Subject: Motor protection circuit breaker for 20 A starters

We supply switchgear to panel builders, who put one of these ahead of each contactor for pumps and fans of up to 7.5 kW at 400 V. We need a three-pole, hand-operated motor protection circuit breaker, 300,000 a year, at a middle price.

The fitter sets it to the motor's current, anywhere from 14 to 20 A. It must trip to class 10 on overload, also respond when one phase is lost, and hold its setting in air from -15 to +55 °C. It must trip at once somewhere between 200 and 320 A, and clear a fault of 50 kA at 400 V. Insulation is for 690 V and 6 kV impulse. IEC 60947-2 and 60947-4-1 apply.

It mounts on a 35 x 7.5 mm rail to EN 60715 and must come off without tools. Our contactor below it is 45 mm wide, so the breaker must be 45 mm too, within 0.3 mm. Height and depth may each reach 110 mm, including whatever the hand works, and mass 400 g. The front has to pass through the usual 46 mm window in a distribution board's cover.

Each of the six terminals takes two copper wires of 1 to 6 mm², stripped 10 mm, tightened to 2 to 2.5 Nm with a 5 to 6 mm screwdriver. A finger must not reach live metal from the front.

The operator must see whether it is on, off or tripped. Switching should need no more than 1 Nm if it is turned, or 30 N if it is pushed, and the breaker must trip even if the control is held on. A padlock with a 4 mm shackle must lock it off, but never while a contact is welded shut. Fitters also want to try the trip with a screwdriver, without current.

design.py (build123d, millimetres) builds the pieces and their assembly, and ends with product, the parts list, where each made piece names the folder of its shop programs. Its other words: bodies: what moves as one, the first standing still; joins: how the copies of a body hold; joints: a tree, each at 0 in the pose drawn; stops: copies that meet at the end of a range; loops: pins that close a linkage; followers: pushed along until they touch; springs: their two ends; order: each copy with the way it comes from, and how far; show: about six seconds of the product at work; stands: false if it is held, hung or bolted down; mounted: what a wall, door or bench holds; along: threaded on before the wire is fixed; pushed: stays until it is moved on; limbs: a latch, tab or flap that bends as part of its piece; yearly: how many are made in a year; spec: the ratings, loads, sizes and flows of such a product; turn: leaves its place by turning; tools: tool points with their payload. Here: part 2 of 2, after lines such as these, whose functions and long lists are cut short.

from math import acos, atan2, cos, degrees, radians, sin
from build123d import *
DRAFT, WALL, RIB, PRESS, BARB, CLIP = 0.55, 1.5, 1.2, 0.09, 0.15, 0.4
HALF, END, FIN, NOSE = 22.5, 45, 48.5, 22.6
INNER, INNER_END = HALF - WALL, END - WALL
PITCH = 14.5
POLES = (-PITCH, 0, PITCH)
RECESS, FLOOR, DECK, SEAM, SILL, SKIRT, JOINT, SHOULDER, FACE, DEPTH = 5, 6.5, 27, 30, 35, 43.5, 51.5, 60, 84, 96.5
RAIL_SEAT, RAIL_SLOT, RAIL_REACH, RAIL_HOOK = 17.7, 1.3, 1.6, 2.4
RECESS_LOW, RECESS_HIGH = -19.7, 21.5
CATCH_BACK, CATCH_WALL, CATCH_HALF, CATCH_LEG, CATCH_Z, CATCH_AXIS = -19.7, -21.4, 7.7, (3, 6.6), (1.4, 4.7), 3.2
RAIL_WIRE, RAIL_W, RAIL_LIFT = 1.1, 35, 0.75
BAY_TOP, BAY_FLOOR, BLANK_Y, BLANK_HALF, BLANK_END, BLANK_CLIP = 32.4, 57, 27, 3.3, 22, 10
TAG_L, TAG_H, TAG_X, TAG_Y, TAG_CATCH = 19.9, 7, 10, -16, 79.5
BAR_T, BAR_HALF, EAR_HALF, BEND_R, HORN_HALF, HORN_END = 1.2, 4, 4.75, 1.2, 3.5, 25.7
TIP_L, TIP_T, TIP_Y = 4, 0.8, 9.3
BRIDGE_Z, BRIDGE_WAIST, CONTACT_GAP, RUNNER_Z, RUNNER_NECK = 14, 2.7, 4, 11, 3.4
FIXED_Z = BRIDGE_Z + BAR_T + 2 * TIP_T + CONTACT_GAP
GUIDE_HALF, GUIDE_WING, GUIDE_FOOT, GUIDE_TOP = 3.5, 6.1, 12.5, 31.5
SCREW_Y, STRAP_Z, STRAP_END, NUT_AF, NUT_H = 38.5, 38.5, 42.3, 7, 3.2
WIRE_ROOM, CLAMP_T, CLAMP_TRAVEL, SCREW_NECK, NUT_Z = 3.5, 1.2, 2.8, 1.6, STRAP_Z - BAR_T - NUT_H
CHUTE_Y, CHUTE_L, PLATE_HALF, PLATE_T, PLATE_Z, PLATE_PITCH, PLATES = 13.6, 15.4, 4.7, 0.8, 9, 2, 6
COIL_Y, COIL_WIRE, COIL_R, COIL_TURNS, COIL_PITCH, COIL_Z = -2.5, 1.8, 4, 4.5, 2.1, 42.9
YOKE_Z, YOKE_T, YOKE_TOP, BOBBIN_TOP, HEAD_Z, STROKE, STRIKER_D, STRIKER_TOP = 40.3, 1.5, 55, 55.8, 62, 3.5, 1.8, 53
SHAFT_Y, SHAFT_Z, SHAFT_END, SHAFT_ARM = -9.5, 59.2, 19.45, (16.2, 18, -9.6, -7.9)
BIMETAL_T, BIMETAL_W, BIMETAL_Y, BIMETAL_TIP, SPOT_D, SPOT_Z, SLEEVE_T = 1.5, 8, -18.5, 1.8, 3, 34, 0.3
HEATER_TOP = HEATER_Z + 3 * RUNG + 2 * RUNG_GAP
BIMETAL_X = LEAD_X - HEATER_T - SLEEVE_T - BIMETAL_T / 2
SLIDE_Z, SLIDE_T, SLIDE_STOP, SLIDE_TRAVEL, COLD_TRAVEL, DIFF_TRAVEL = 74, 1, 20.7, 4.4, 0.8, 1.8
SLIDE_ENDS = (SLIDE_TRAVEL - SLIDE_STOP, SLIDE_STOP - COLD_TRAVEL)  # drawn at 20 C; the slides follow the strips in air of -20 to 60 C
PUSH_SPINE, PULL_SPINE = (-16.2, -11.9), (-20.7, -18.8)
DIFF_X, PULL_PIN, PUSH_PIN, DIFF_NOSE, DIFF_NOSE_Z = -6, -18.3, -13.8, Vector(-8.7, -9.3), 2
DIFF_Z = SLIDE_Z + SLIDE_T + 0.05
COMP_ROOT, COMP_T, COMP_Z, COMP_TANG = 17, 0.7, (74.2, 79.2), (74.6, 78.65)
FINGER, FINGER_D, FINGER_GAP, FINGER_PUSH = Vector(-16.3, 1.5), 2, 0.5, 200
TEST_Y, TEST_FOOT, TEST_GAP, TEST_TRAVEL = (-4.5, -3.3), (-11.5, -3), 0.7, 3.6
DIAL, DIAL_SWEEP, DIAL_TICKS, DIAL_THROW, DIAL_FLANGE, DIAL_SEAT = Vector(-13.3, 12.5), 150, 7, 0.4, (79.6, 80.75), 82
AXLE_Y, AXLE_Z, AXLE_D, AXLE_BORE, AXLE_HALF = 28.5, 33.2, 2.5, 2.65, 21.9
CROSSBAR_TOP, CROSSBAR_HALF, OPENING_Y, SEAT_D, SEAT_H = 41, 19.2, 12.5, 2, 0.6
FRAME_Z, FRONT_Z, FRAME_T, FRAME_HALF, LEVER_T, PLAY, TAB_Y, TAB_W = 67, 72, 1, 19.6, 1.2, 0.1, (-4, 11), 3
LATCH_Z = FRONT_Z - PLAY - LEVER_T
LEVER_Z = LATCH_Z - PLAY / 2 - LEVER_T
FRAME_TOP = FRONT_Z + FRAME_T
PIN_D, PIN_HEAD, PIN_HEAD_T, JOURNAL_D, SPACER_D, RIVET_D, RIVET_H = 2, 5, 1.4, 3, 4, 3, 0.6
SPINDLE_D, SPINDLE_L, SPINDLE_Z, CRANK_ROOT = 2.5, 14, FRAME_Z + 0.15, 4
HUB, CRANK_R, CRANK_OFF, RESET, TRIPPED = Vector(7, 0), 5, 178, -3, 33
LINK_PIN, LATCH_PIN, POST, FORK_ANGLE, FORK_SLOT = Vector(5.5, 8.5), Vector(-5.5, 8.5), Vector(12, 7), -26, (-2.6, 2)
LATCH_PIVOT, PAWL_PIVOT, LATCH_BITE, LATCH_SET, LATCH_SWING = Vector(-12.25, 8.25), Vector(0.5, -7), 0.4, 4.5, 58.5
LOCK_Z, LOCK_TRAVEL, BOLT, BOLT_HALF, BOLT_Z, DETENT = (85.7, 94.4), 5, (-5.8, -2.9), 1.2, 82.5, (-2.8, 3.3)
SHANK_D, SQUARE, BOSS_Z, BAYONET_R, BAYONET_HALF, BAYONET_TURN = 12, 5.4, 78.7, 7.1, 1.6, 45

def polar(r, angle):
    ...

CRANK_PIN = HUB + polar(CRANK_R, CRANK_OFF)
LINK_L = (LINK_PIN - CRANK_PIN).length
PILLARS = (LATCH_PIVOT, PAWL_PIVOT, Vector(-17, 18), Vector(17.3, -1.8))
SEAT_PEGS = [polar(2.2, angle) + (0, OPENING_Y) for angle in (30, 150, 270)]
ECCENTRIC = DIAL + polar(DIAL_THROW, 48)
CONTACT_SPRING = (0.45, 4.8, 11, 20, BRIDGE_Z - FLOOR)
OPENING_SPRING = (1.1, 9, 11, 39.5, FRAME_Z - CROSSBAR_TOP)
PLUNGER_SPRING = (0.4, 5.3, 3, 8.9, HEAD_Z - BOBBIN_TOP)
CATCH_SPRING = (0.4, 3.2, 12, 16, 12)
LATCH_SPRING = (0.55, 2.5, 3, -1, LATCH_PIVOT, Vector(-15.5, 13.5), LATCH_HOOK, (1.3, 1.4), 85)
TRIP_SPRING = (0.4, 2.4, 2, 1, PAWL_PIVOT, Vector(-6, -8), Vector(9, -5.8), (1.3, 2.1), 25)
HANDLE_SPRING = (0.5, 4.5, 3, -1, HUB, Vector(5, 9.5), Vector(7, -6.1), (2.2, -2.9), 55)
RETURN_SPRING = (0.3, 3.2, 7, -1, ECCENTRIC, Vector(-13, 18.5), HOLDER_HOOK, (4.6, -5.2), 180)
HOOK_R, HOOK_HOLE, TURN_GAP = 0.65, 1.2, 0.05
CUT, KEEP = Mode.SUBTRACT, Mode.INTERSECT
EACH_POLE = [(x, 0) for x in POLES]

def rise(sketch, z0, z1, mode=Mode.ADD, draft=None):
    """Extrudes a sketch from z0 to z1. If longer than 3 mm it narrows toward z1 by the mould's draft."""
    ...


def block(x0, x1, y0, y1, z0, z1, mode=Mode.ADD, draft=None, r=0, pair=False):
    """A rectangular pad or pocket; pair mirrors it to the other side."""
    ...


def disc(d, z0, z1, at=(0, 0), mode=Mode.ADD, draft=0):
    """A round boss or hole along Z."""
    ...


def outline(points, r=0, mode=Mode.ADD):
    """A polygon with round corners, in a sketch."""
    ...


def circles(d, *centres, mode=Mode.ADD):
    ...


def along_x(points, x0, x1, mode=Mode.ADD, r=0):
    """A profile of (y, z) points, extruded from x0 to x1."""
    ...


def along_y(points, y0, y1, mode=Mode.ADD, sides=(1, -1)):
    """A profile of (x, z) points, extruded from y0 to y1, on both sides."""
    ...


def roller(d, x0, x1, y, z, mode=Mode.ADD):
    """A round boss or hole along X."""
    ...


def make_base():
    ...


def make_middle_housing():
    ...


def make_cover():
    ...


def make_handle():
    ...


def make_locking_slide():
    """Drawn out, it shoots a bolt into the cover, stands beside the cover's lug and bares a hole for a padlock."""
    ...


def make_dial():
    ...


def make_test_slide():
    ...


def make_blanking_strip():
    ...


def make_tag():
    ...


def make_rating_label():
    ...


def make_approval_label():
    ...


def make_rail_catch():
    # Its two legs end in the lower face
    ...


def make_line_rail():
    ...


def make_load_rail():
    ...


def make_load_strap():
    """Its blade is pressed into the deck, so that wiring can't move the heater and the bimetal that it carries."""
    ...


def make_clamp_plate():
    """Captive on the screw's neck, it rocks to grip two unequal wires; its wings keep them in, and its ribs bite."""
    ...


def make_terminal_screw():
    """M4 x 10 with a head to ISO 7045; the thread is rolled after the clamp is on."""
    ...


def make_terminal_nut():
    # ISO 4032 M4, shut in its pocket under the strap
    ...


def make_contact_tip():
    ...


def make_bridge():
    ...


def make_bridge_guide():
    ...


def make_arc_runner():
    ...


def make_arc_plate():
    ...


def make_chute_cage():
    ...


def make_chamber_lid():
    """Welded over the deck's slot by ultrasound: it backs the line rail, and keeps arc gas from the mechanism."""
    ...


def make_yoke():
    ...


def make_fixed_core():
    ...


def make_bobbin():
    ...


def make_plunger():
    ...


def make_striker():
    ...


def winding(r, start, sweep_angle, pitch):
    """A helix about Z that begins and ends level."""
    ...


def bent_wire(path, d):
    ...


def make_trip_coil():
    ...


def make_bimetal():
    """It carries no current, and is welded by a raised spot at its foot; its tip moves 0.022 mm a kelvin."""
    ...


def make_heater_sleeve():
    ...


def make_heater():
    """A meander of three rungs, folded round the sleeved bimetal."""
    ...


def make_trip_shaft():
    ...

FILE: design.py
# Switch mechanism: the crank pushes the contact lever past centre, and the latch carries the lever's pivot
def make_crossbar():
    """A rocker across the three poles; its post stands in the contact lever's fork, and its finger works a front auxiliary switch."""
    with BuildPart() as p:
        with Locations(*EACH_POLE):
            block(-1.5, 1.5, 2, AXLE_Y, AXLE_Z, CROSSBAR_TOP)
            roller(2 * (AXLE_Z - GUIDE_TOP), -2.5, 2.5, 2, AXLE_Z)
        along_x([(0, GUIDE_TOP), (0, AXLE_Z + 0.4), (3, AXLE_Z + 1), (9, AXLE_Z + 4.5), (19, CROSSBAR_TOP), (AXLE_Y, AXLE_Z + 2.3), (AXLE_Y, GUIDE_TOP - 1)], -HALF, HALF, KEEP)
        with Locations(*EACH_POLE):
            roller(4.8, -BAR_HALF, BAR_HALF, AXLE_Y, AXLE_Z)
        block(-CROSSBAR_HALF, CROSSBAR_HALF, 8, 20, AXLE_Z, CROSSBAR_TOP)
        block(POST.X - 1.5, POST.X + 1.5, POST.Y, 19, CROSSBAR_TOP, FRAME_Z - 2.5)
        block(6, POST.X, 8.2, 10.7, CROSSBAR_TOP, FRAME_Z - 5)  # gussets
        along_y([(6, CROSSBAR_TOP), (POST.X - 1.5, FRAME_Z - 5), (5, FRAME_Z - 5)], 8, 20, CUT, (1,))
        along_x([(19, CROSSBAR_TOP), (20, FRAME_Z - 2.5), (9, FRAME_Z - 2.5)], 5, 20, CUT)
        disc(4.6, AXLE_Z, LATCH_Z + 0.5, POST, draft=DRAFT)
        block(-4, -1.2, NOSE + 1.4, NOSE + 3.8, AXLE_Z, BAY_FLOOR - 0.5)
        with GridLocations(PITCH / 3, 0, 8, 1):  # cored, with ribs against twisting
            block(-1.1, 1.1, 10.2, 17.8, AXLE_Z, CROSSBAR_TOP - 2, CUT)
        disc(6.2, CROSSBAR_TOP, CROSSBAR_TOP + 2, (0, OPENING_Y))
        disc(3.8, CROSSBAR_TOP, CROSSBAR_TOP + 2, (0, OPENING_Y), CUT)
        roller(AXLE_BORE, -HALF, HALF, AXLE_Y, AXLE_Z, CUT)
    return p.part


def make_axle():
    with BuildPart() as p:
        roller(AXLE_D, -AXLE_HALF, AXLE_HALF, 0, 0)
    return p.part


def hook_hole(spring, end):
    """The middle of the hole that a torsion spring's rear (0) or front (1) hook leans in."""
    wire, hand, centre, hook = spring[0], spring[3], spring[4], spring[5 + end]
    return hook + (hook - centre).normalized().rotate(Axis.Z, hand * (90 if end else -90)) * (HOOK_HOLE - wire) / 2


def frame_outline(post):
    outline([(-FRAME_HALF, -10.6), (FRAME_HALF, -10.6), (FRAME_HALF, 20.6), (-FRAME_HALF, 20.6)], 1)
    SlotCenterPoint(post + (0, 4.2), post, 4.8, mode=CUT)
    circles(PIN_D + 0.05, *PILLARS, mode=CUT)
    circles(SPINDLE_D + PLAY, HUB, mode=CUT)


def make_rear_plate():
    with BuildPart() as p:
        with BuildSketch():
            with Locations(*[(0, y) for y in TAB_Y]):
                Rectangle(2 * FRAME_HALF + 1.4, TAB_W)
            frame_outline(POST)
            circles(HOOK_HOLE, hook_hole(LATCH_SPRING, 0), hook_hole(TRIP_SPRING, 0), mode=CUT)
        extrude(amount=FRAME_T)
        block(SHAFT_ARM[0] - 0.4, SHAFT_ARM[1] + 0.4, SHAFT_ARM[2] + 0.05, SHAFT_ARM[3] + 1.8, 0, FRAME_T, CUT, r=0.3)
        for peg in SEAT_PEGS:  # half-sheared pegs in the opening spring
            disc(SEAT_D, 0, -SEAT_H, peg)
            disc(SEAT_D, FRAME_T, FRAME_T - SEAT_H, peg, CUT)
    return p.part


def make_front_plate():
    with BuildPart() as p:
        with BuildSketch():
            frame_outline(POST + (0, 1))
            with BuildLine(mode=Mode.PRIVATE) as swing:  # the slot's ends stop the crank at ON, and past OFF where the latch resets
                CenterArc(HUB, CRANK_R, CRANK_OFF - 89, 88 - RESET)
            SlotArc(swing.wire(), CRANK_ROOT + 0.25, mode=CUT)
            circles(SPINDLE_D + 0.15, DIAL, mode=CUT)
            SlotCenterPoint(FINGER + (-3, 0.5), FINGER + (-0.7, 0.5), 4.4, mode=CUT)
            circles(HOOK_HOLE, hook_hole(HANDLE_SPRING, 0), hook_hole(RETURN_SPRING, 0), mode=CUT)
        extrude(amount=FRAME_T)
        block(TEST_FOOT[0] - TEST_TRAVEL - 0.05, TEST_FOOT[1] + 0.05, TEST_Y[0] - 0.1, TEST_Y[1] + 0.1, 0, FRAME_T, CUT)
    return p.part


def pillar(head_d, head_h):
    with BuildPart() as p:
        disc(PIN_D, FRAME_Z, FRAME_TOP)
        disc(SPACER_D, FRAME_Z + FRAME_T, LATCH_Z - PLAY / 2)
        disc(JOURNAL_D, LATCH_Z - PLAY / 2, FRONT_Z)
        disc(head_d, FRAME_TOP, FRAME_TOP + head_h)
        disc(head_d, FRAME_Z, FRAME_Z - head_h)
    return p.part


def make_pillar():
    return pillar(RIVET_D, RIVET_H)


def make_lever_pin():
    """Pressed into the contact lever; its head slides on the rear plate and keeps the lever flat."""
    with BuildPart() as p:
        disc(PIN_HEAD, 0, -PIN_HEAD_T)
        disc(PIN_D, 0, 2 * LEVER_T + PLAY)
    return p.part


def make_crank():
    flange = FRAME_TOP + 1.1
    with BuildPart() as p:
        disc(JOURNAL_D, LATCH_Z, FRONT_Z, CRANK_PIN - HUB)
        disc(CRANK_ROOT, FRONT_Z, flange, CRANK_PIN - HUB)
        disc(15, FRAME_TOP + 0.05, flange)
        disc(7.6, flange, BOSS_Z - 1.85)
        block(-SQUARE / 2, SQUARE / 2, -SQUARE / 2, SQUARE / 2, BOSS_Z - 1.85, FACE, r=0.5)
        disc(SPINDLE_D - PRESS / 3, FRAME_TOP, SPINDLE_Z + SPINDLE_L, mode=CUT)
        disc(HOOK_HOLE, FRONT_Z, flange, hook_hole(HANDLE_SPRING, 1) - HUB, CUT)
    return p.part


def make_spindle():
    """ISO 2338, 2.5 x 14: pressed into the crank, it runs in both plates."""
    with BuildPart() as p:
        disc(SPINDLE_D, 0, SPINDLE_L)
    return p.part


def make_toggle_link():
    with BuildPart() as p:
        with BuildSketch():
            SlotCenterPoint((LINK_L / 2, 0), (0, 0), 5.8)
            circles(JOURNAL_D + 0.15, (0, 0), mode=CUT)
            circles(PIN_D + PLAY, (LINK_L, 0), mode=CUT)
        extrude(amount=LEVER_T)
    return p.part


def make_contact_lever():
    """Its fork leads the crossbar both ways, so that a welded contact keeps the handle from OFF."""
    low, high = FORK_SLOT
    with BuildPart() as p:
        with BuildSketch():
            SlotCenterPoint((LATCH_PIN + LINK_PIN) / 2, LINK_PIN, 5)
            with Locations(Pos(POST) * Rot(0, 0, FORK_ANGLE) * Pos(0, (low + high) / 2)):
                outline([(-8, -3), (-4.5, -4.4), (4, -4.4), (6.4, -3.3), (7.9, 2.7), (6.8, 4.8), (-3, 4.8), (-8, -0.5)], 0.8)
                SlotCenterPoint((4, 0), (-0.8, 0), high - low, mode=CUT)
            circles(PIN_D - PRESS / 2, LATCH_PIN, LINK_PIN, mode=CUT)
        extrude(amount=LEVER_T)
    return p.part


def make_latch():
    """Its tail stands short of the trip lever's step by the play of the pins, so that it resets at OFF."""
    tail = PAWL_PIVOT.Y - LATCH_BITE / 2 - LATCH_PIVOT.Y
    with BuildPart() as p:
        with BuildSketch():
            SlotCenterPoint((LATCH_PIVOT + LATCH_PIN) / 2, LATCH_PIN, 6)
            with Locations(Pos(LATCH_PIVOT) * Rot(0, 0, -LATCH_SET)):
                outline([(-1.5, 0), (-1.5, tail + 0.6), (-0.9, tail + 0.05), (0, tail), (0, tail + 1.8), (2.5, 0)])
            circles(JOURNAL_D + PLAY, LATCH_PIVOT, mode=CUT)
            circles(PIN_D + PLAY, LATCH_PIN, mode=CUT)
        extrude(amount=LEVER_T)
    return p.part


def make_trip_lever():
    """Its notch holds the latch's tail both ways; the upright arm is worked by the compensator, the long arm by the trip shaft."""
    x, y, arm = LATCH_PIVOT.X + 0.02, PAWL_PIVOT.Y + LATCH_BITE / 2, SHAFT_ARM[3] - 0.1
    face, up, floor = FINGER + polar(FINGER_D / 2 + FINGER_GAP, FINGER_PUSH), polar(1, FINGER_PUSH - 90), y - LATCH_BITE - 0.15
    with BuildPart() as p:
        with BuildSketch():
            outline([(18, arm + 2), (2, arm + 2), (-3, y), (x, y), (x, -9.6), (0, -9.6), (13, arm), (18, arm)])
            outline([(x + 2, floor), (-16.8, floor), face - up * 2.5, face + up * 2.2, (-19.7, 3), (-19, -9.6), (x + 2, -9.6)], 0.5)
            circles(6, PAWL_PIVOT)
            circles(JOURNAL_D + PLAY, PAWL_PIVOT, mode=CUT)
        extrude(amount=LEVER_T)
    return p.part


# Overload linkage: bimetals, slides, differential lever and compensator turn the trip lever
def trip_slide(spine, fingers, side, reach):
    """A comb with a finger on one side of each bimetal; the fingers are trimmed to the cold strips as measured."""
    block(*SLIDE_ENDS, *spine, 0, SLIDE_T)
    for x, width in zip(POLES, reach):
        face = x + BIMETAL_X + side * (BIMETAL_T / 2 + 0.02)
        back, relief = face + side * width, face + side * 0.15
        along_y([(face, SLIDE_T / 2), (relief, 0), (back, 0), (back, SLIDE_T), (relief, SLIDE_T)], *fingers, sides=(1,))


def make_push_slide():
    with BuildPart() as p:
        trip_slide(PUSH_SPINE, (-18.5, -16), -1, (2, 2.8, 2.8))
        block(DIFF_X - 0.82, DIFF_X + 0.82, PUSH_PIN - 1.3, PUSH_PIN + 0.9, 0, SLIDE_T, CUT, r=0.7)
    return p.part


def make_pull_slide():
    with BuildPart() as p:
        trip_slide(PULL_SPINE, (-19, -16.5), 1, (8.4, 3, 3))
        disc(1.65, 0, SLIDE_T, (DIFF_X, PULL_PIN), CUT)
    return p.part


def make_differential_lever(tapped=True):
    with BuildPart() as p:
        block(-1.6, 1.6, PULL_PIN - 1.6, DIFF_NOSE.Y, 0, WALL, r=1.2)
        block(-1.6, 1.6, DIFF_NOSE.Y - 2.1, DIFF_NOSE.Y + 2.1, 0, 2 * DIFF_NOSE_Z)
        if tapped:
            roller(2, -2, 2, DIFF_NOSE.Y, DIFF_NOSE_Z, CUT)
        for y in (PULL_PIN, PUSH_PIN):
            disc(1.5, 0, -SLIDE_T, (0, y))
        disc(2, WALL, FACE - 3.7 - SLIDE_Z - SLIDE_T, (0, TAG_Y), draft=DRAFT)  # runs under the cover, which keeps the pins in
    return p.part


def make_calibrating_screw():
    """ISO 4026 M2 x 5: set under test current before the cover goes on, and sealed with lacquer."""
    with BuildPart() as p:
        disc(2, 0, -5)
        chamfer(p.edges().sort_by(Axis.Z)[0], 0.5)
        with BuildSketch():
            RegularPolygon(0.45, 6, major_radius=False)
        extrude(amount=-1.5, mode=CUT)
    return p.part


def make_compensator():
    """It bends with the room's heat as far as the main strips do: 0.021 mm a kelvin."""
    (z0, z1), (low, high), tip = COMP_Z, COMP_TANG, DIFF_NOSE.Y - 1.7
    tang = [(COMP_ROOT + y, z) for y, z in ((0, low), (1, low), (1, low - BARB), (2, low), (3, low), (3, high), (0, high))]
    with BuildPart() as p:
        along_x([(tip, z0), (COMP_ROOT, z0), *tang, (COMP_ROOT, z1), (tip, z1)], DIFF_NOSE.X - COMP_T, DIFF_NOSE.X)
    return p.part


def make_compensator_holder():
    low, high, x = FRAME_TOP + 0.75, DIAL_FLANGE[0] - 0.1, DIFF_NOSE.X
    with BuildPart() as p:
        with BuildSketch() as arms:
            SlotCenterPoint((ECCENTRIC + FINGER) / 2, FINGER, 3.4)
            outline([ECCENTRIC - (1.5, 0), ECCENTRIC + (2.5, 0), (x - 1.2, COMP_ROOT + 2), (x - 2.5, COMP_ROOT + 2)])
        rise(arms, low, low + WALL)
        disc(5.6, low, high, ECCENTRIC, draft=DRAFT)
        block(x - COMP_T - WALL, x + WALL, COMP_ROOT, COMP_ROOT + 3, low, high)
        block(x - COMP_T + PRESS / 2, x - PRESS / 2, COMP_ROOT, COMP_ROOT + 3, *COMP_TANG, CUT, draft=0)
        disc(3.75, low, high, ECCENTRIC, CUT)
        disc(FINGER_D + 0.05, low, LATCH_Z - 0.2, FINGER, draft=DRAFT)
    return p.part


def make_dial_ring():
    # O-ring 7.5 x 1.5, whose friction keeps the setting
    with BuildPart() as p:
        Torus(4.5, 0.75)
    return p.part


# Springs
def coil_spring(wire, outer, coils, free, fitted):
    with BuildPart() as p:
        disc(outer, 0, fitted)
        disc(outer - 2 * wire, 0, fitted, mode=CUT)
    return p.part


def make_contact_spring():
    return coil_spring(*CONTACT_SPRING)


def make_opening_spring():
    return coil_spring(*OPENING_SPRING)


def make_plunger_spring():
    return coil_spring(*PLUNGER_SPRING)


def make_catch_spring():
    return coil_spring(*CATCH_SPRING)


def torsion_path(wire, r, turns, hand, centre, rear, front, hooks, preload):
    """Rear hook, leg, coils, leg, front hook."""
    rear, front = rear - centre, front - centre
    start = degrees(atan2(rear.Y, rear.X) + hand * acos(r / rear.length))
    end = degrees(atan2(front.Y, front.X) - hand * acos(r / front.length))
    coils = winding(r, start, hand * (360 * turns + hand * (end - start) % 360), wire + TURN_GAP)
    front += (0, 0, (coils @ 1).Z)
    with BuildLine() as path:
        FilletPolyline(rear - (0, 0, hooks[0]), rear, coils @ 0, radius=HOOK_R)
        add(coils)
        FilletPolyline(coils @ 1, front, front + (0, 0, hooks[1]), radius=HOOK_R)
    return path.wire()


def make_latch_spring():
    return bent_wire(torsion_path(*LATCH_SPRING), LATCH_SPRING[0])


def make_trip_spring():
    return bent_wire(torsion_path(*TRIP_SPRING), TRIP_SPRING[0])


def make_handle_spring():
    return bent_wire(torsion_path(*HANDLE_SPRING), HANDLE_SPRING[0])


def make_return_spring():
    return bent_wire(torsion_path(*RETURN_SPRING), RETURN_SPRING[0])


def rail_spring_path():
    low, high = RAIL_W - RAIL_SEAT - RAIL_LIFT + RAIL_WIRE / 2, RECESS_HIGH - 0.05 - RAIL_WIRE / 2  # drawn free; the rail lifts its tips
    return FilletPolyline((-INNER, low), (-3, high), (3, high), (INNER, low), radius=6).wire()


def make_rail_spring():
    return bent_wire(rail_spring_path(), RAIL_WIRE)


UPRIGHT = Location(Plane((0, 0, FIN), (0, 1, 0), (1, 0, 0)))
SPRING_Z, HANDLE_SPRING_Z, RETURN_SPRING_Z = FRAME_Z + FRAME_T + 0.33, FRAME_TOP + 1.4, DIAL_FLANGE[0] - 2.9


def put(x=0, y=0, z=0, turn=0):
    """From the front view's frame to the product's."""
    return UPRIGHT * Pos(x, y, z) * Rot(0, 0, turn)


def on(point, z, turn=0):
    return put(point.X, point.Y, z, turn)


if __name__ == "__main__":
    def poles(piece, x=0, y=0, z=0, turn=0):
        return [put(pole + x, y, z, turn) * piece for pole in POLES]

    def pole_ends(piece, y, *heights):
        return [put(x, 0, z, turn) * Pos(0, y) * piece for x in POLES for turn in (0, 180) for z in heights]

    link_angle = degrees(atan2((LINK_PIN - CRANK_PIN).Y, (LINK_PIN - CRANK_PIN).X))
    tag, post, pin = make_tag(), make_pillar(), make_lever_pin()
    assembly = Compound(children=[
        put() * make_base(),  # Base-1
        put() * make_middle_housing(),  # Middle housing-1
        put() * make_cover(),  # Cover-1
        on(HUB, 0) * make_handle(),  # Handle-1
        on(HUB, 0) * make_locking_slide(),  # Locking slide-1
        on(DIAL, 0) * make_dial(),  # Dial-1
        on(DIAL, (DIAL_FLANGE[1] + DIAL_SEAT) / 2) * make_dial_ring(),  # Dial ring-1
        put() * make_test_slide(),  # Test slide-1
        put(0, BLANK_Y) * make_blanking_strip(),  # Blanking strip-1
        *[put(side * TAG_X, TAG_Y) * tag for side in (-1, 1)],  # Tag
        put(-HALF, -10.8, 21.8) * Rot(0, -90, 0) * make_rating_label(),  # Rating label-1
        put(HALF, -10, 24) * Rot(0, 90, 0) * make_approval_label(),  # Approval label-1
        put() * make_rail_catch(),  # Rail catch-1
        put(0, CATCH_BACK, CATCH_AXIS) * Rot(90, 0, 0) * make_catch_spring(),  # Catch spring-1
        put(z=RECESS - RAIL_WIRE / 2) * make_rail_spring(),  # Rail spring-1
        *poles(make_arc_runner()),  # Arc runner
        *pole_ends(make_chute_cage(), CHUTE_Y, 0),  # Chute cage
        *pole_ends(make_arc_plate(), CHUTE_Y, *[PLATE_Z + k * PLATE_PITCH for k in range(PLATES)]),  # Arc plate
        *poles(make_contact_spring(), z=FLOOR),  # Contact spring
        *poles(make_bridge(), z=BRIDGE_Z),  # Bridge
        *poles(make_bridge_guide()),  # Bridge guide
        *pole_ends(make_contact_tip(), TIP_Y, BRIDGE_Z + BAR_T, FIXED_Z - TIP_T),  # Contact tip
        *poles(make_line_rail()),  # Line rail
        *poles(make_load_rail(), turn=180),  # Load rail
        *poles(make_chamber_lid()),  # Chamber lid
        *poles(make_load_strap()),  # Load strap
        *pole_ends(make_terminal_nut(), SCREW_Y, NUT_Z),  # Terminal nut
        *pole_ends(make_clamp_plate(), SCREW_Y, STRAP_Z + WIRE_ROOM),  # Clamp plate
        *pole_ends(make_terminal_screw(), SCREW_Y, STRAP_Z + WIRE_ROOM + CLAMP_T),  # Terminal screw
        *poles(make_yoke()),  # Yoke
        *poles(make_fixed_core(), y=COIL_Y),  # Fixed core
        *poles(make_trip_coil(), y=COIL_Y, z=COIL_Z),  # Trip coil
        *poles(make_bobbin(), y=COIL_Y),  # Bobbin
        *poles(make_plunger(), y=COIL_Y),  # Plunger
        *poles(make_striker(), y=COIL_Y),  # Striker
        *poles(make_plunger_spring(), y=COIL_Y, z=BOBBIN_TOP),  # Plunger spring
        *poles(make_bimetal(), BIMETAL_X, BIMETAL_Y),  # Bimetal
        *poles(make_heater_sleeve(), BIMETAL_X, BIMETAL_Y),  # Heater sleeve
        *poles(make_heater(), BIMETAL_X, BIMETAL_Y),  # Heater
        put() * make_trip_shaft(),  # Trip shaft-1
        put() * make_crossbar(),  # Crossbar-1
        put(0, AXLE_Y, AXLE_Z) * make_axle(),  # Axle-1
        put(0, OPENING_Y, CROSSBAR_TOP) * make_opening_spring(),  # Opening spring-1
        put(z=FRAME_Z) * make_rear_plate(),  # Rear plate-1
        put(z=FRONT_Z) * make_front_plate(),  # Front plate-1
        *[on(point, 0) * post for point in PILLARS],  # Pillar
        put(z=LATCH_Z) * make_latch(),  # Latch-1
        put(z=LATCH_Z) * make_trip_lever(),  # Trip lever-1
        put(z=LEVER_Z) * make_contact_lever(),  # Contact lever-1
        *[on(point, LEVER_Z) * pin for point in (LINK_PIN, LATCH_PIN)],  # Lever pin
        on(CRANK_PIN, LATCH_Z, link_angle) * make_toggle_link(),  # Toggle link-1
        on(HUB, 0) * make_crank(),  # Crank-1
        on(HUB, SPINDLE_Z) * make_spindle(),  # Spindle-1
        on(LATCH_PIVOT, SPRING_Z) * make_latch_spring(),  # Latch spring-1
        on(PAWL_PIVOT, SPRING_Z) * make_trip_spring(),  # Trip spring-1
        on(HUB, HANDLE_SPRING_Z) * make_handle_spring(),  # Handle spring-1
        put(z=SLIDE_Z) * make_push_slide(),  # Push slide-1
        put(z=SLIDE_Z) * make_pull_slide(),  # Pull slide-1
        put(DIFF_X, 0, DIFF_Z) * make_differential_lever(),  # Differential lever-1
        on(DIFF_NOSE + (5, 0), DIFF_Z + DIFF_NOSE_Z) * Rot(0, 90, 0) * make_calibrating_screw(),  # Calibrating screw-1
        put() * make_compensator(),  # Compensator-1
        put() * make_compensator_holder(),  # Compensator holder-1
        on(ECCENTRIC, RETURN_SPRING_Z) * make_return_spring(),  # Return spring-1
    ])

FRONT, BACK, RIGHT, LEFT, UP, DOWN = [1, 0, 0], [-1, 0, 0], [0, 1, 0], [0, -1, 0], [0, 0, 1], [0, 0, -1]
BLACK, GREY, NATURAL = "#3b3c42 plastic", "#d5dcdd plastic", "#e6e2d4 plastic"
PHASES = list(enumerate(POLES, 1))
TERMINALS = list(enumerate([(x, y) for x in POLES for y in (SCREW_Y, -SCREW_Y)], 1))
MADE = [
    ("PA6-GF30 V0", BLACK, ["Base", "Middle housing", "Chamber lid"]),
    ("PA6 V0", GREY, ["Cover", "Blanking strip"]),
    ("PA6-GF30", "#26272b plastic", ["Handle", "Locking slide", "Crank"]),
    ("PA6", "#6fc3cc plastic", ["Tag"]),
    ("acetal (POM)", NATURAL, ["Rail catch"]),
    ("acetal (POM)", "#8d9594 plastic", ["Test slide"]),
    ("PBT-GF30 V0", "#b9c4c2 plastic", ["Dial"]),
    ("PBT-GF30 V0", "#3d4a40 plastic", ["Crossbar", "Trip shaft"]),
    ("PBT-GF30 V0", NATURAL, ["Bridge guide", "Chute cage", "Bobbin", "Striker", "Differential lever", "Compensator holder"]),
    ("PBT-GF30 V0", "#7a4a25 plastic", ["Push slide", "Pull slide"]),
    ("pultruded GRP", "#7f8c88 plastic", ["Axle"]),
    ("polyester film", "white plastic", ["Rating label", "Approval label"]),
    ("copper ETP", "silver", ["Line rail", "Load strap"]),
    ("copper ETP", "copper", ["Load rail", "Bridge"]),
    ("copper ETP", "copper", ["Trip coil"]),  # the wire is bought enamelled, and its ends are stripped
    ("silver contact AgNi", "silver", ["Contact tip"]),
    ("bimetal strip steel", "steel", ["Bimetal", "Compensator"]),  # TB20110, DIN 1715
    ("manganin copper alloy", "copper", ["Heater"]),
    ("steel DC01", "copper", ["Arc runner", "Yoke"]),
    ("steel DC01", "zinc steel", ["Arc plate", "Rear plate", "Front plate", "Toggle link"]),
    ("steel C45", "blackened steel", ["Latch", "Trip lever", "Contact lever"]),
    ("cold-heading steel C10C", "zinc steel", ["Plunger", "Fixed core", "Pillar", "Lever pin"]),
    ("spring steel", "steel", [f"{name} spring" for name in ("Contact", "Opening", "Plunger", "Catch", "Rail", "Latch", "Trip", "Handle", "Return")]),
]
CLAMP_SCREW = {"bought": "terminal screw M4 x 10 with captive self-lifting wire clamp", "material": "steel", "finish": "zinc steel"}
TRAITS = {"Rail spring": {"flexible": True}, "Pillar": {"set": True}}


def at(x, y, z):
    return list(put(x, y, z).position)


def over(point, z):
    return at(point.X, point.Y, z)


def joint(name, kind, carrier, where, axis, span=None, **more):
    """A joint that moves the body of its own name."""
    return {"name": name, "type": kind, "on": carrier, "moves": name, "at": where, "axis": axis, **({"range": span} if span else {}), **more}


def step(*copies, way=FRONT, travel=60):
    return {"put": list(copies), "from": way, "travel": travel}


def group(name, first, *steps):
    return {"group": name, "steps": [{"put": [first]}, *steps]}


def every(name, count=3):
    return [f"{name}{' ' if name[0] == '@' else '-'}{n}" for n in range(1, count + 1)]


def tip(n, end, fixed):
    """A contact tip of pole n, at the line (0) or load (1) end."""
    return f"Contact tip-{4 * n - 3 + 2 * end + fixed}"


def plates(k):
    return [f"Arc plate-{PLATES * (k - 1) + i}" for i in range(1, PLATES + 1)]


def hooked(copy, spring, z, rear, front):
    path = on(spring[4], z) * torsion_path(*spring)
    return {"copy": copy, "from": [rear, list(path @ 0)], "to": [front, list(path @ 1)]}


product = {
    "name": "Motor protection circuit breaker",
    "yearly": 300000,

    "pieces": {
        **{name: {"folder": name.lower().replace(" ", "_"), "material": material, "finish": finish, **TRAITS.get(name, {})} for material, finish, names in MADE for name in names},
        "Terminal screw": {**CLAMP_SCREW, "grams": 1.7, "threads": [{"male": True, "d": 4, "pitch": 0.7, "from": [0, 0, -SCREW_NECK], "to": [0, 0, -10]}]},
        "Clamp plate": {**CLAMP_SCREW, "grams": 0.8},
        "Spindle": {"bought": "ISO2338 2.5x14"},
        "Calibrating screw": {"bought": "ISO4026 M2x5"},
        "Terminal nut": {"bought": "ISO4032 M4", "finish": "zinc steel"},
        "Heater sleeve": {"bought": "woven glass-fibre insulating sleeving 6 x 0.3", "material": "fabric", "finish": "white fabric", "grams": 0.2},
        "Dial ring": {"bought": "ORING 7.5x1.5"},
    },
    "bodies": {
        "frame": ["Base-1"],
        "handle": ["Handle-1", "Crank-1", "Spindle-1"],
        "lock": ["Locking slide-1"],
        "link": ["Toggle link-1"],
        "lever": ["Contact lever-1", *every("Lever pin", 2)],
        "latch": ["Latch-1"],
        "trip": ["Trip lever-1"],
        "crossbar": ["Crossbar-1"],
        "trip shaft": ["Trip shaft-1"],
        "dial": ["Dial-1"],
        "compensator": ["Compensator holder-1", "Compensator-1"],
        "overload": ["Pull slide-1"],
        "phase loss": ["Push slide-1"],
        "differential": ["Differential lever-1", "Calibrating screw-1"],
        "test": ["Test slide-1"],
        "catch": ["Rail catch-1"],
        **{f"bridge {n}": [f"Bridge-{n}", f"Bridge guide-{n}", tip(n, 0, 0), tip(n, 1, 0)] for n, x in PHASES},
        **{f"plunger {n}": [f"Plunger-{n}", f"Striker-{n}"] for n, x in PHASES},
        **{f"screw {k}": [f"Terminal screw-{k}"] for k, xy in TERMINALS},
        **{f"clamp {k}": [f"Clamp plate-{k}"] for k, xy in TERMINALS},
    },
    "joins": [
        ["Middle housing-1", "Base-1", "snap"],
        ["Cover-1", "Middle housing-1", "snap"],
        *[[copy, "Cover-1", "snap"] for copy in ("Blanking strip-1", "Tag-1", "Tag-2")],
        ["Rail spring-1", "Base-1", "snap"],
        ["Rail catch-1", "Base-1", "snap"],
        ["Rear plate-1", "Middle housing-1", "snap"],
        ["Spindle-1", "Crank-1", "press"],
        *[[copy, "Base-1", "glue"] for copy in ("Rating label-1", "Approval label-1")],  # they also stick across the seam to the middle housing
        ["Axle-1", "Middle housing-1", "press"],
        ["Compensator-1", "Compensator holder-1", "press"],
        *[[copy, "Contact lever-1", "press"] for copy in every("Lever pin", 2)],
        *[[copy, plate, "stake"] for copy in every("Pillar", 4) for plate in ("Rear plate-1", "Front plate-1")],
        *[[copy, f"Chute cage-{k}", "press"] for k, xy in TERMINALS for copy in plates(k)],
        *[[f"{a}-{n}", f"{b}-{n}", how] for n, x in PHASES for a, b, how in (
            ("Yoke", "Load rail", "solder"), ("Trip coil", "Load rail", "weld"), ("Trip coil", "Heater", "weld"), ("Heater", "Load strap", "solder"), ("Bimetal", "Heater", "solder"),
            ("Fixed core", "Yoke", "press"), ("Bobbin", "Yoke", "press"), ("Striker", "Plunger", "press"), ("Bridge", "Bridge guide", "press"))],
        *[[copy, "Middle housing-1", how] for name, how in (("Line rail", "press"), ("Load rail", "press"), ("Load strap", "press"), ("Chamber lid", "weld")) for copy in every(name)],
        *[[tip(n, end, 0), f"Bridge-{n}", "solder"] for n, x in PHASES for end in (0, 1)],
        *[[tip(n, end, 1), f"{side} rail-{n}", "solder"] for n, x in PHASES for end, side in enumerate(("Line", "Load"))],
    ],
    "joints": [
        joint("handle", "hinge", "frame", over(HUB, FRONT_Z + 0.5), BACK, [RESET, 90], after={"latch": 0}),  # the latch stands still from OFF to ON; past OFF it gives way
        joint("lock", "slide", "handle", over(HUB, 90), LEFT, [0, LOCK_TRAVEL], holds_by=["Locking slide-1", "Handle-1"]),
        joint("latch", "hinge", "frame", over(LATCH_PIVOT, LATCH_Z + 0.6), FRONT, [0, LATCH_SWING], after={"handle": 90, "overload": SLIDE_TRAVEL}, holds_by=["Trip lever-1", "Latch-1"]),
        joint("lever", "hinge", "latch", over(LATCH_PIN, LATCH_Z + 0.6), FRONT),
        joint("link", "hinge", "handle", over(CRANK_PIN, LATCH_Z + 0.6), FRONT),
        joint("crossbar", "hinge", "frame", at(0, AXLE_Y, AXLE_Z), LEFT, [0, 14.5]),
        *[joint(f"bridge {n}", "slide", "frame", at(x, 0, BRIDGE_Z + 3), FRONT, [0, CONTACT_GAP]) for n, x in PHASES],
        *[joint(f"plunger {n}", "slide", "frame", at(x, COIL_Y, 50), BACK, [0, STROKE]) for n, x in PHASES],
        joint("trip shaft", "hinge", "frame", at(0, SHAFT_Y, SHAFT_Z), LEFT, [0, 10]),
        joint("overload", "slide", "frame", at(0, PULL_PIN, SLIDE_Z + 0.5), LEFT, [-COLD_TRAVEL, SLIDE_TRAVEL], holds_by="load"),
        joint("phase loss", "slide", "overload", at(0, PUSH_PIN, SLIDE_Z + 0.5), LEFT, [0, DIFF_TRAVEL], holds_by="load"),
        joint("differential", "hinge", "overload", at(DIFF_X, PULL_PIN, SLIDE_Z + 0.5), FRONT),
        joint("test", "slide", "frame", at(-6, -4, FRAME_TOP), LEFT, [0, TEST_TRAVEL]),
        joint("dial", "hinge", "frame", over(DIAL, FRAME_TOP), FRONT, [0, DIAL_SWEEP], holds_by=["Dial ring-1", "Dial-1"]),
        joint("compensator", "hinge", "dial", over(ECCENTRIC, 77), BACK, [0, DIAL_SWEEP + 12]),
        joint("trip", "hinge", "frame", over(PAWL_PIVOT, LATCH_Z + 0.6), FRONT, [0, 7.5]),
        joint("catch", "slide", "frame", at(0, CATCH_WALL, 3), DOWN, [0, RAIL_REACH]),
        *[joint(f"screw {k}", "screw", "frame", at(*xy, STRAP_Z), BACK, [0, 360 * CLAMP_TRAVEL / 0.7], pitch=0.7) for k, xy in TERMINALS],
        *[joint(f"clamp {k}", "slide", "frame", at(*xy, STRAP_Z + WIRE_ROOM), BACK, [0, CLAMP_TRAVEL]) for k, xy in TERMINALS],
    ],
    "loops": [
        {"between": ["link", "lever"], "at": over(LINK_PIN, LATCH_Z + 0.6), "axis": FRONT},
        {"between": ["phase loss", "differential"], "type": "slot", "at": at(DIFF_X, PUSH_PIN, SLIDE_Z + 0.5), "axis": FRONT, "along": UP},
    ],
    "followers": [
        {"joint": "crossbar", "between": ["Crossbar-1", "Contact lever-1"], "pushed": True},
        *[{"joint": f"strip {n}", "between": [f"strip {n}", "Push slide-1"], "toward": 1} for n, x in PHASES],
        *[{"joint": f"bridge {n}", "between": [f"Bridge guide-{n}", "Crossbar-1"], "toward": 1} for n, x in PHASES],
        {"joint": "trip shaft", "between": ["Trip shaft-1", *every("Plunger")], "toward": -1},
        {"joint": "compensator", "between": ["Compensator-1", "Calibrating screw-1", "Test slide-1"], "toward": -1},
        {"joint": "trip", "between": ["Trip lever-1", "Compensator holder-1", "Trip shaft-1", "Latch-1"], "toward": -1},
        {"joint": "detent", "between": ["detent", "Handle-1"], "toward": -1},
        *[{"joint": f"clamp {k}", "between": [f"Clamp plate-{k}", f"Terminal screw-{k}"], "pushed": True} for k, xy in TERMINALS],
    ],
    "limbs": [
        {"name": "detent", "of": "Locking slide-1", "box": [[DETENT[0] + 0.1, -1.1, LOCK_Z[0] - 1], [DETENT[1] + 0.1, 1.1, LOCK_Z[0] + 1.2]], "at": at(HUB.X + DETENT[0] + 0.1, 0, LOCK_Z[0] + 0.4), "axis": DOWN, "range": [0, 5.5]},
        *[{"name": f"strip {n}", "of": f"Bimetal-{n}", "box": [[-1, -5, HEATER_TOP + 1], [1, 5, FACE]], "at": at(x + BIMETAL_X, BIMETAL_Y, HEATER_TOP + 1), "axis": DOWN, "range": [-3, 16]} for n, x in PHASES],
    ],
    "stops": [
        *[{"joint": "handle", "at": end, "between": ["Crank-1", "Front plate-1"]} for end in (RESET, 90)],  # at OFF the latch spring holds the fork on the crossbar's post
        {"joint": "crossbar", "at": 0, "between": ["Crossbar-1", "Middle housing-1"]},
        *[{"joint": "dial", "at": end, "between": ["Dial-1", "Cover-1"]} for end in (0, DIAL_SWEEP)],
        *[{"joint": "test", "at": end, "between": ["Test slide-1", "Front plate-1"]} for end in (0, TEST_TRAVEL)],
        *[{"joint": "overload", "at": end, "between": ["Pull slide-1", "Cover-1"]} for end in (-COLD_TRAVEL, SLIDE_TRAVEL)],
        *[{"joint": "catch", "at": end, "between": ["Rail catch-1", "Base-1"]} for end in (0, RAIL_REACH)],
        *[{"joint": "lock", "at": end, "between": ["Locking slide-1", copy]} for end, copy in ((0, "Handle-1"), (LOCK_TRAVEL, "Cover-1"))],
        *[{"joint": f"plunger {n}", "at": end, "between": [f"{name}-{n}", f"Fixed core-{n}"]} for n, x in PHASES for end, name in ((0, "Striker"), (STROKE, "Plunger"))],
    ],
    "springs": [
        {"copy": "Opening spring-1", "from": ["crossbar", at(0, OPENING_Y, CROSSBAR_TOP)], "to": ["frame", at(0, OPENING_Y, FRAME_Z)]},
        *[{"copy": f"Contact spring-{n}", "from": ["frame", at(x, 0, FLOOR)], "to": [f"bridge {n}", at(x, 0, BRIDGE_Z)]} for n, x in PHASES],
        *[{"copy": f"Plunger spring-{n}", "from": ["frame", at(x, COIL_Y, BOBBIN_TOP)], "to": [f"plunger {n}", at(x, COIL_Y, HEAD_Z)]} for n, x in PHASES],
        {"copy": "Catch spring-1", "from": ["catch", at(0, CATCH_BACK, CATCH_AXIS)], "to": ["frame", at(0, CATCH_BACK - CATCH_SPRING[4], CATCH_AXIS)]},
        hooked("Latch spring-1", LATCH_SPRING, SPRING_Z, "frame", "latch"),
        hooked("Trip spring-1", TRIP_SPRING, SPRING_Z, "frame", "trip"),
        hooked("Handle spring-1", HANDLE_SPRING, HANDLE_SPRING_Z, "frame", "handle"),
        hooked("Return spring-1", RETURN_SPRING, RETURN_SPRING_Z, "frame", "compensator"),
    ],
    "order": [
        *[group(f"chute {k}", f"Chute cage-{k}", step(*plates(k), way=DOWN if y > 0 else UP)) for k, (x, y) in TERMINALS],
        *[unit for n, x in PHASES for unit in (
            group(f"contact {n}", f"Bridge-{n}", step(tip(n, 0, 0), tip(n, 1, 0)), step(f"Bridge guide-{n}")),
            group(f"line {n}", f"Line rail-{n}", step(tip(n, 0, 1), way=BACK)),
            group(f"heater {n}", f"Heater-{n}", step(f"Load strap-{n}", way=LEFT)),
            group(f"sleeved strip {n}", f"Bimetal-{n}", step(f"Heater sleeve-{n}")),
            group(f"release {n}", f"Load rail-{n}", step(tip(n, 1, 1), way=BACK), step(f"Yoke-{n}", way=UP), step(f"Trip coil-{n}", way=UP), step(f"@heater {n}", way=DOWN),
                  step(f"@sleeved strip {n}"), step(f"Fixed core-{n}"), step(f"Bobbin-{n}")))],
        group("poles", "Middle housing-1", step(*every("Terminal nut", 6)), *[{"put": [unit], "path": [[3.2, 0, 0], [0, 0, 12.7], [60, 0, 0]]} for unit in every("@release")], *map(step, every("@line")),
              step(*every("Chamber lid")), {"put": ["Crossbar-1"], "path": [[5.6, 0, 0], [0, 0, 2.2], [60, 0, 0]]}, step("Axle-1", way=LEFT), step("Trip shaft-1"),
              step(*every("Plunger spring")), step(*every("Plunger")), step(*every("Striker"), way=BACK)),
        group("pinned lever", "Contact lever-1", step(*every("Lever pin", 2), way=BACK)),
        group("crank unit", "Crank-1", step("Spindle-1", way=BACK)),
        group("mechanism", "Rear plate-1", step(*every("Pillar", 4)), step("Latch spring-1", "Trip spring-1"),
              *map(step, ("@pinned lever", "Latch-1", "Trip lever-1", "Toggle link-1", "Front plate-1", "@crank unit", "Handle spring-1"))),
        group("differential unit", "Differential lever-1", step("Calibrating screw-1", way=RIGHT)),
        group("compensator unit", "Compensator holder-1", step("Compensator-1", way=DOWN)),
        group("knob", "Handle-1", step("Locking slide-1", way=LEFT)),
        group("front", "Cover-1", {**step("@knob"), "turn": {"at": over(HUB, FACE), "axis": FRONT, "angle": BAYONET_TURN}}, step("Blanking strip-1"), step("Tag-1"), step("Tag-2")),
        group("sprung catch", "Rail catch-1", step("Catch spring-1", way=DOWN)),
        {"put": ["Base-1"]},
        {"put": ["@sprung catch"], "path": [[0, 0, 28], [-10, 0, 0]]},
        {"put": ["Rail spring-1"], "path": [[0, 0, -10], [-10, 0, 0]]},
        step(*every("Arc runner")),
        *map(step, every("@chute", 6)),
        step(*every("Contact spring")),
        *map(step, every("@contact")),
        *map(step, ("@poles", "Opening spring-1", "@mechanism", "Pull slide-1", "Push slide-1", "@differential unit", "Test slide-1")),
        {"put": ["@compensator unit"], "path": [[1.7, 0, 0], [0, -5.3, 0], [60, 0, 0]]},
        *map(step, ("Return spring-1", "Dial-1", "Dial ring-1")),
        *[step(f"Terminal screw-{k}", f"Clamp plate-{k}") for k, xy in TERMINALS],
        step("@front"),
        step("Rating label-1", way=LEFT),
        step("Approval label-1", way=RIGHT),
    ],
    "show": [
        {"move": {"dial": 75}, "seconds": 0.7},
        {"move": {"dial": 0}, "seconds": 0.5},
        {"move": {"handle": 90, "latch": LATCH_SET}, "seconds": 1.2},
        {"move": {"overload": SLIDE_TRAVEL}, "seconds": 0.8},
        {"move": {"handle": 90, "latch": LATCH_SWING}, "seconds": 0.2},
        {"move": {"handle": TRIPPED, "latch": 50}, "seconds": 0.3},
        {"move": {"overload": 0}, "seconds": 0.6},
        {"move": {"handle": 0, "latch": 0}, "seconds": 0.7},
        {"move": {"lock": LOCK_TRAVEL}, "seconds": 0.8},
    ],
    "stands": False,
    "mounted": ["Base-1"],
    "spec": {
        "size": [DEPTH, 2 * HALF, 2 * FIN],
        "mates": [["Base-1", "DIN foot", at(0, 0, RECESS), FRONT]],
        "swap": {"pull": FRONT, "grip": "Cover-1", "release": "catch", "live": False, "tools": False},  # the catch comes free as the breaker is pushed down against the rail spring
        "volts": 690, "amps": 20, "hz": 50, "ka": 50, "bil_kv": 6, "watts_lost": 8, "ip": "IP20",  # 50 kA holds at 400 V, and 4 kA at 690 V
        "hot": {copy: 120 for copy in every("Heater") + every("Heater sleeve")},
        "work": [{"drive": "handle", "by": "hand", "out": "bridge 2", "travel": CONTACT_GAP}],
    },
}
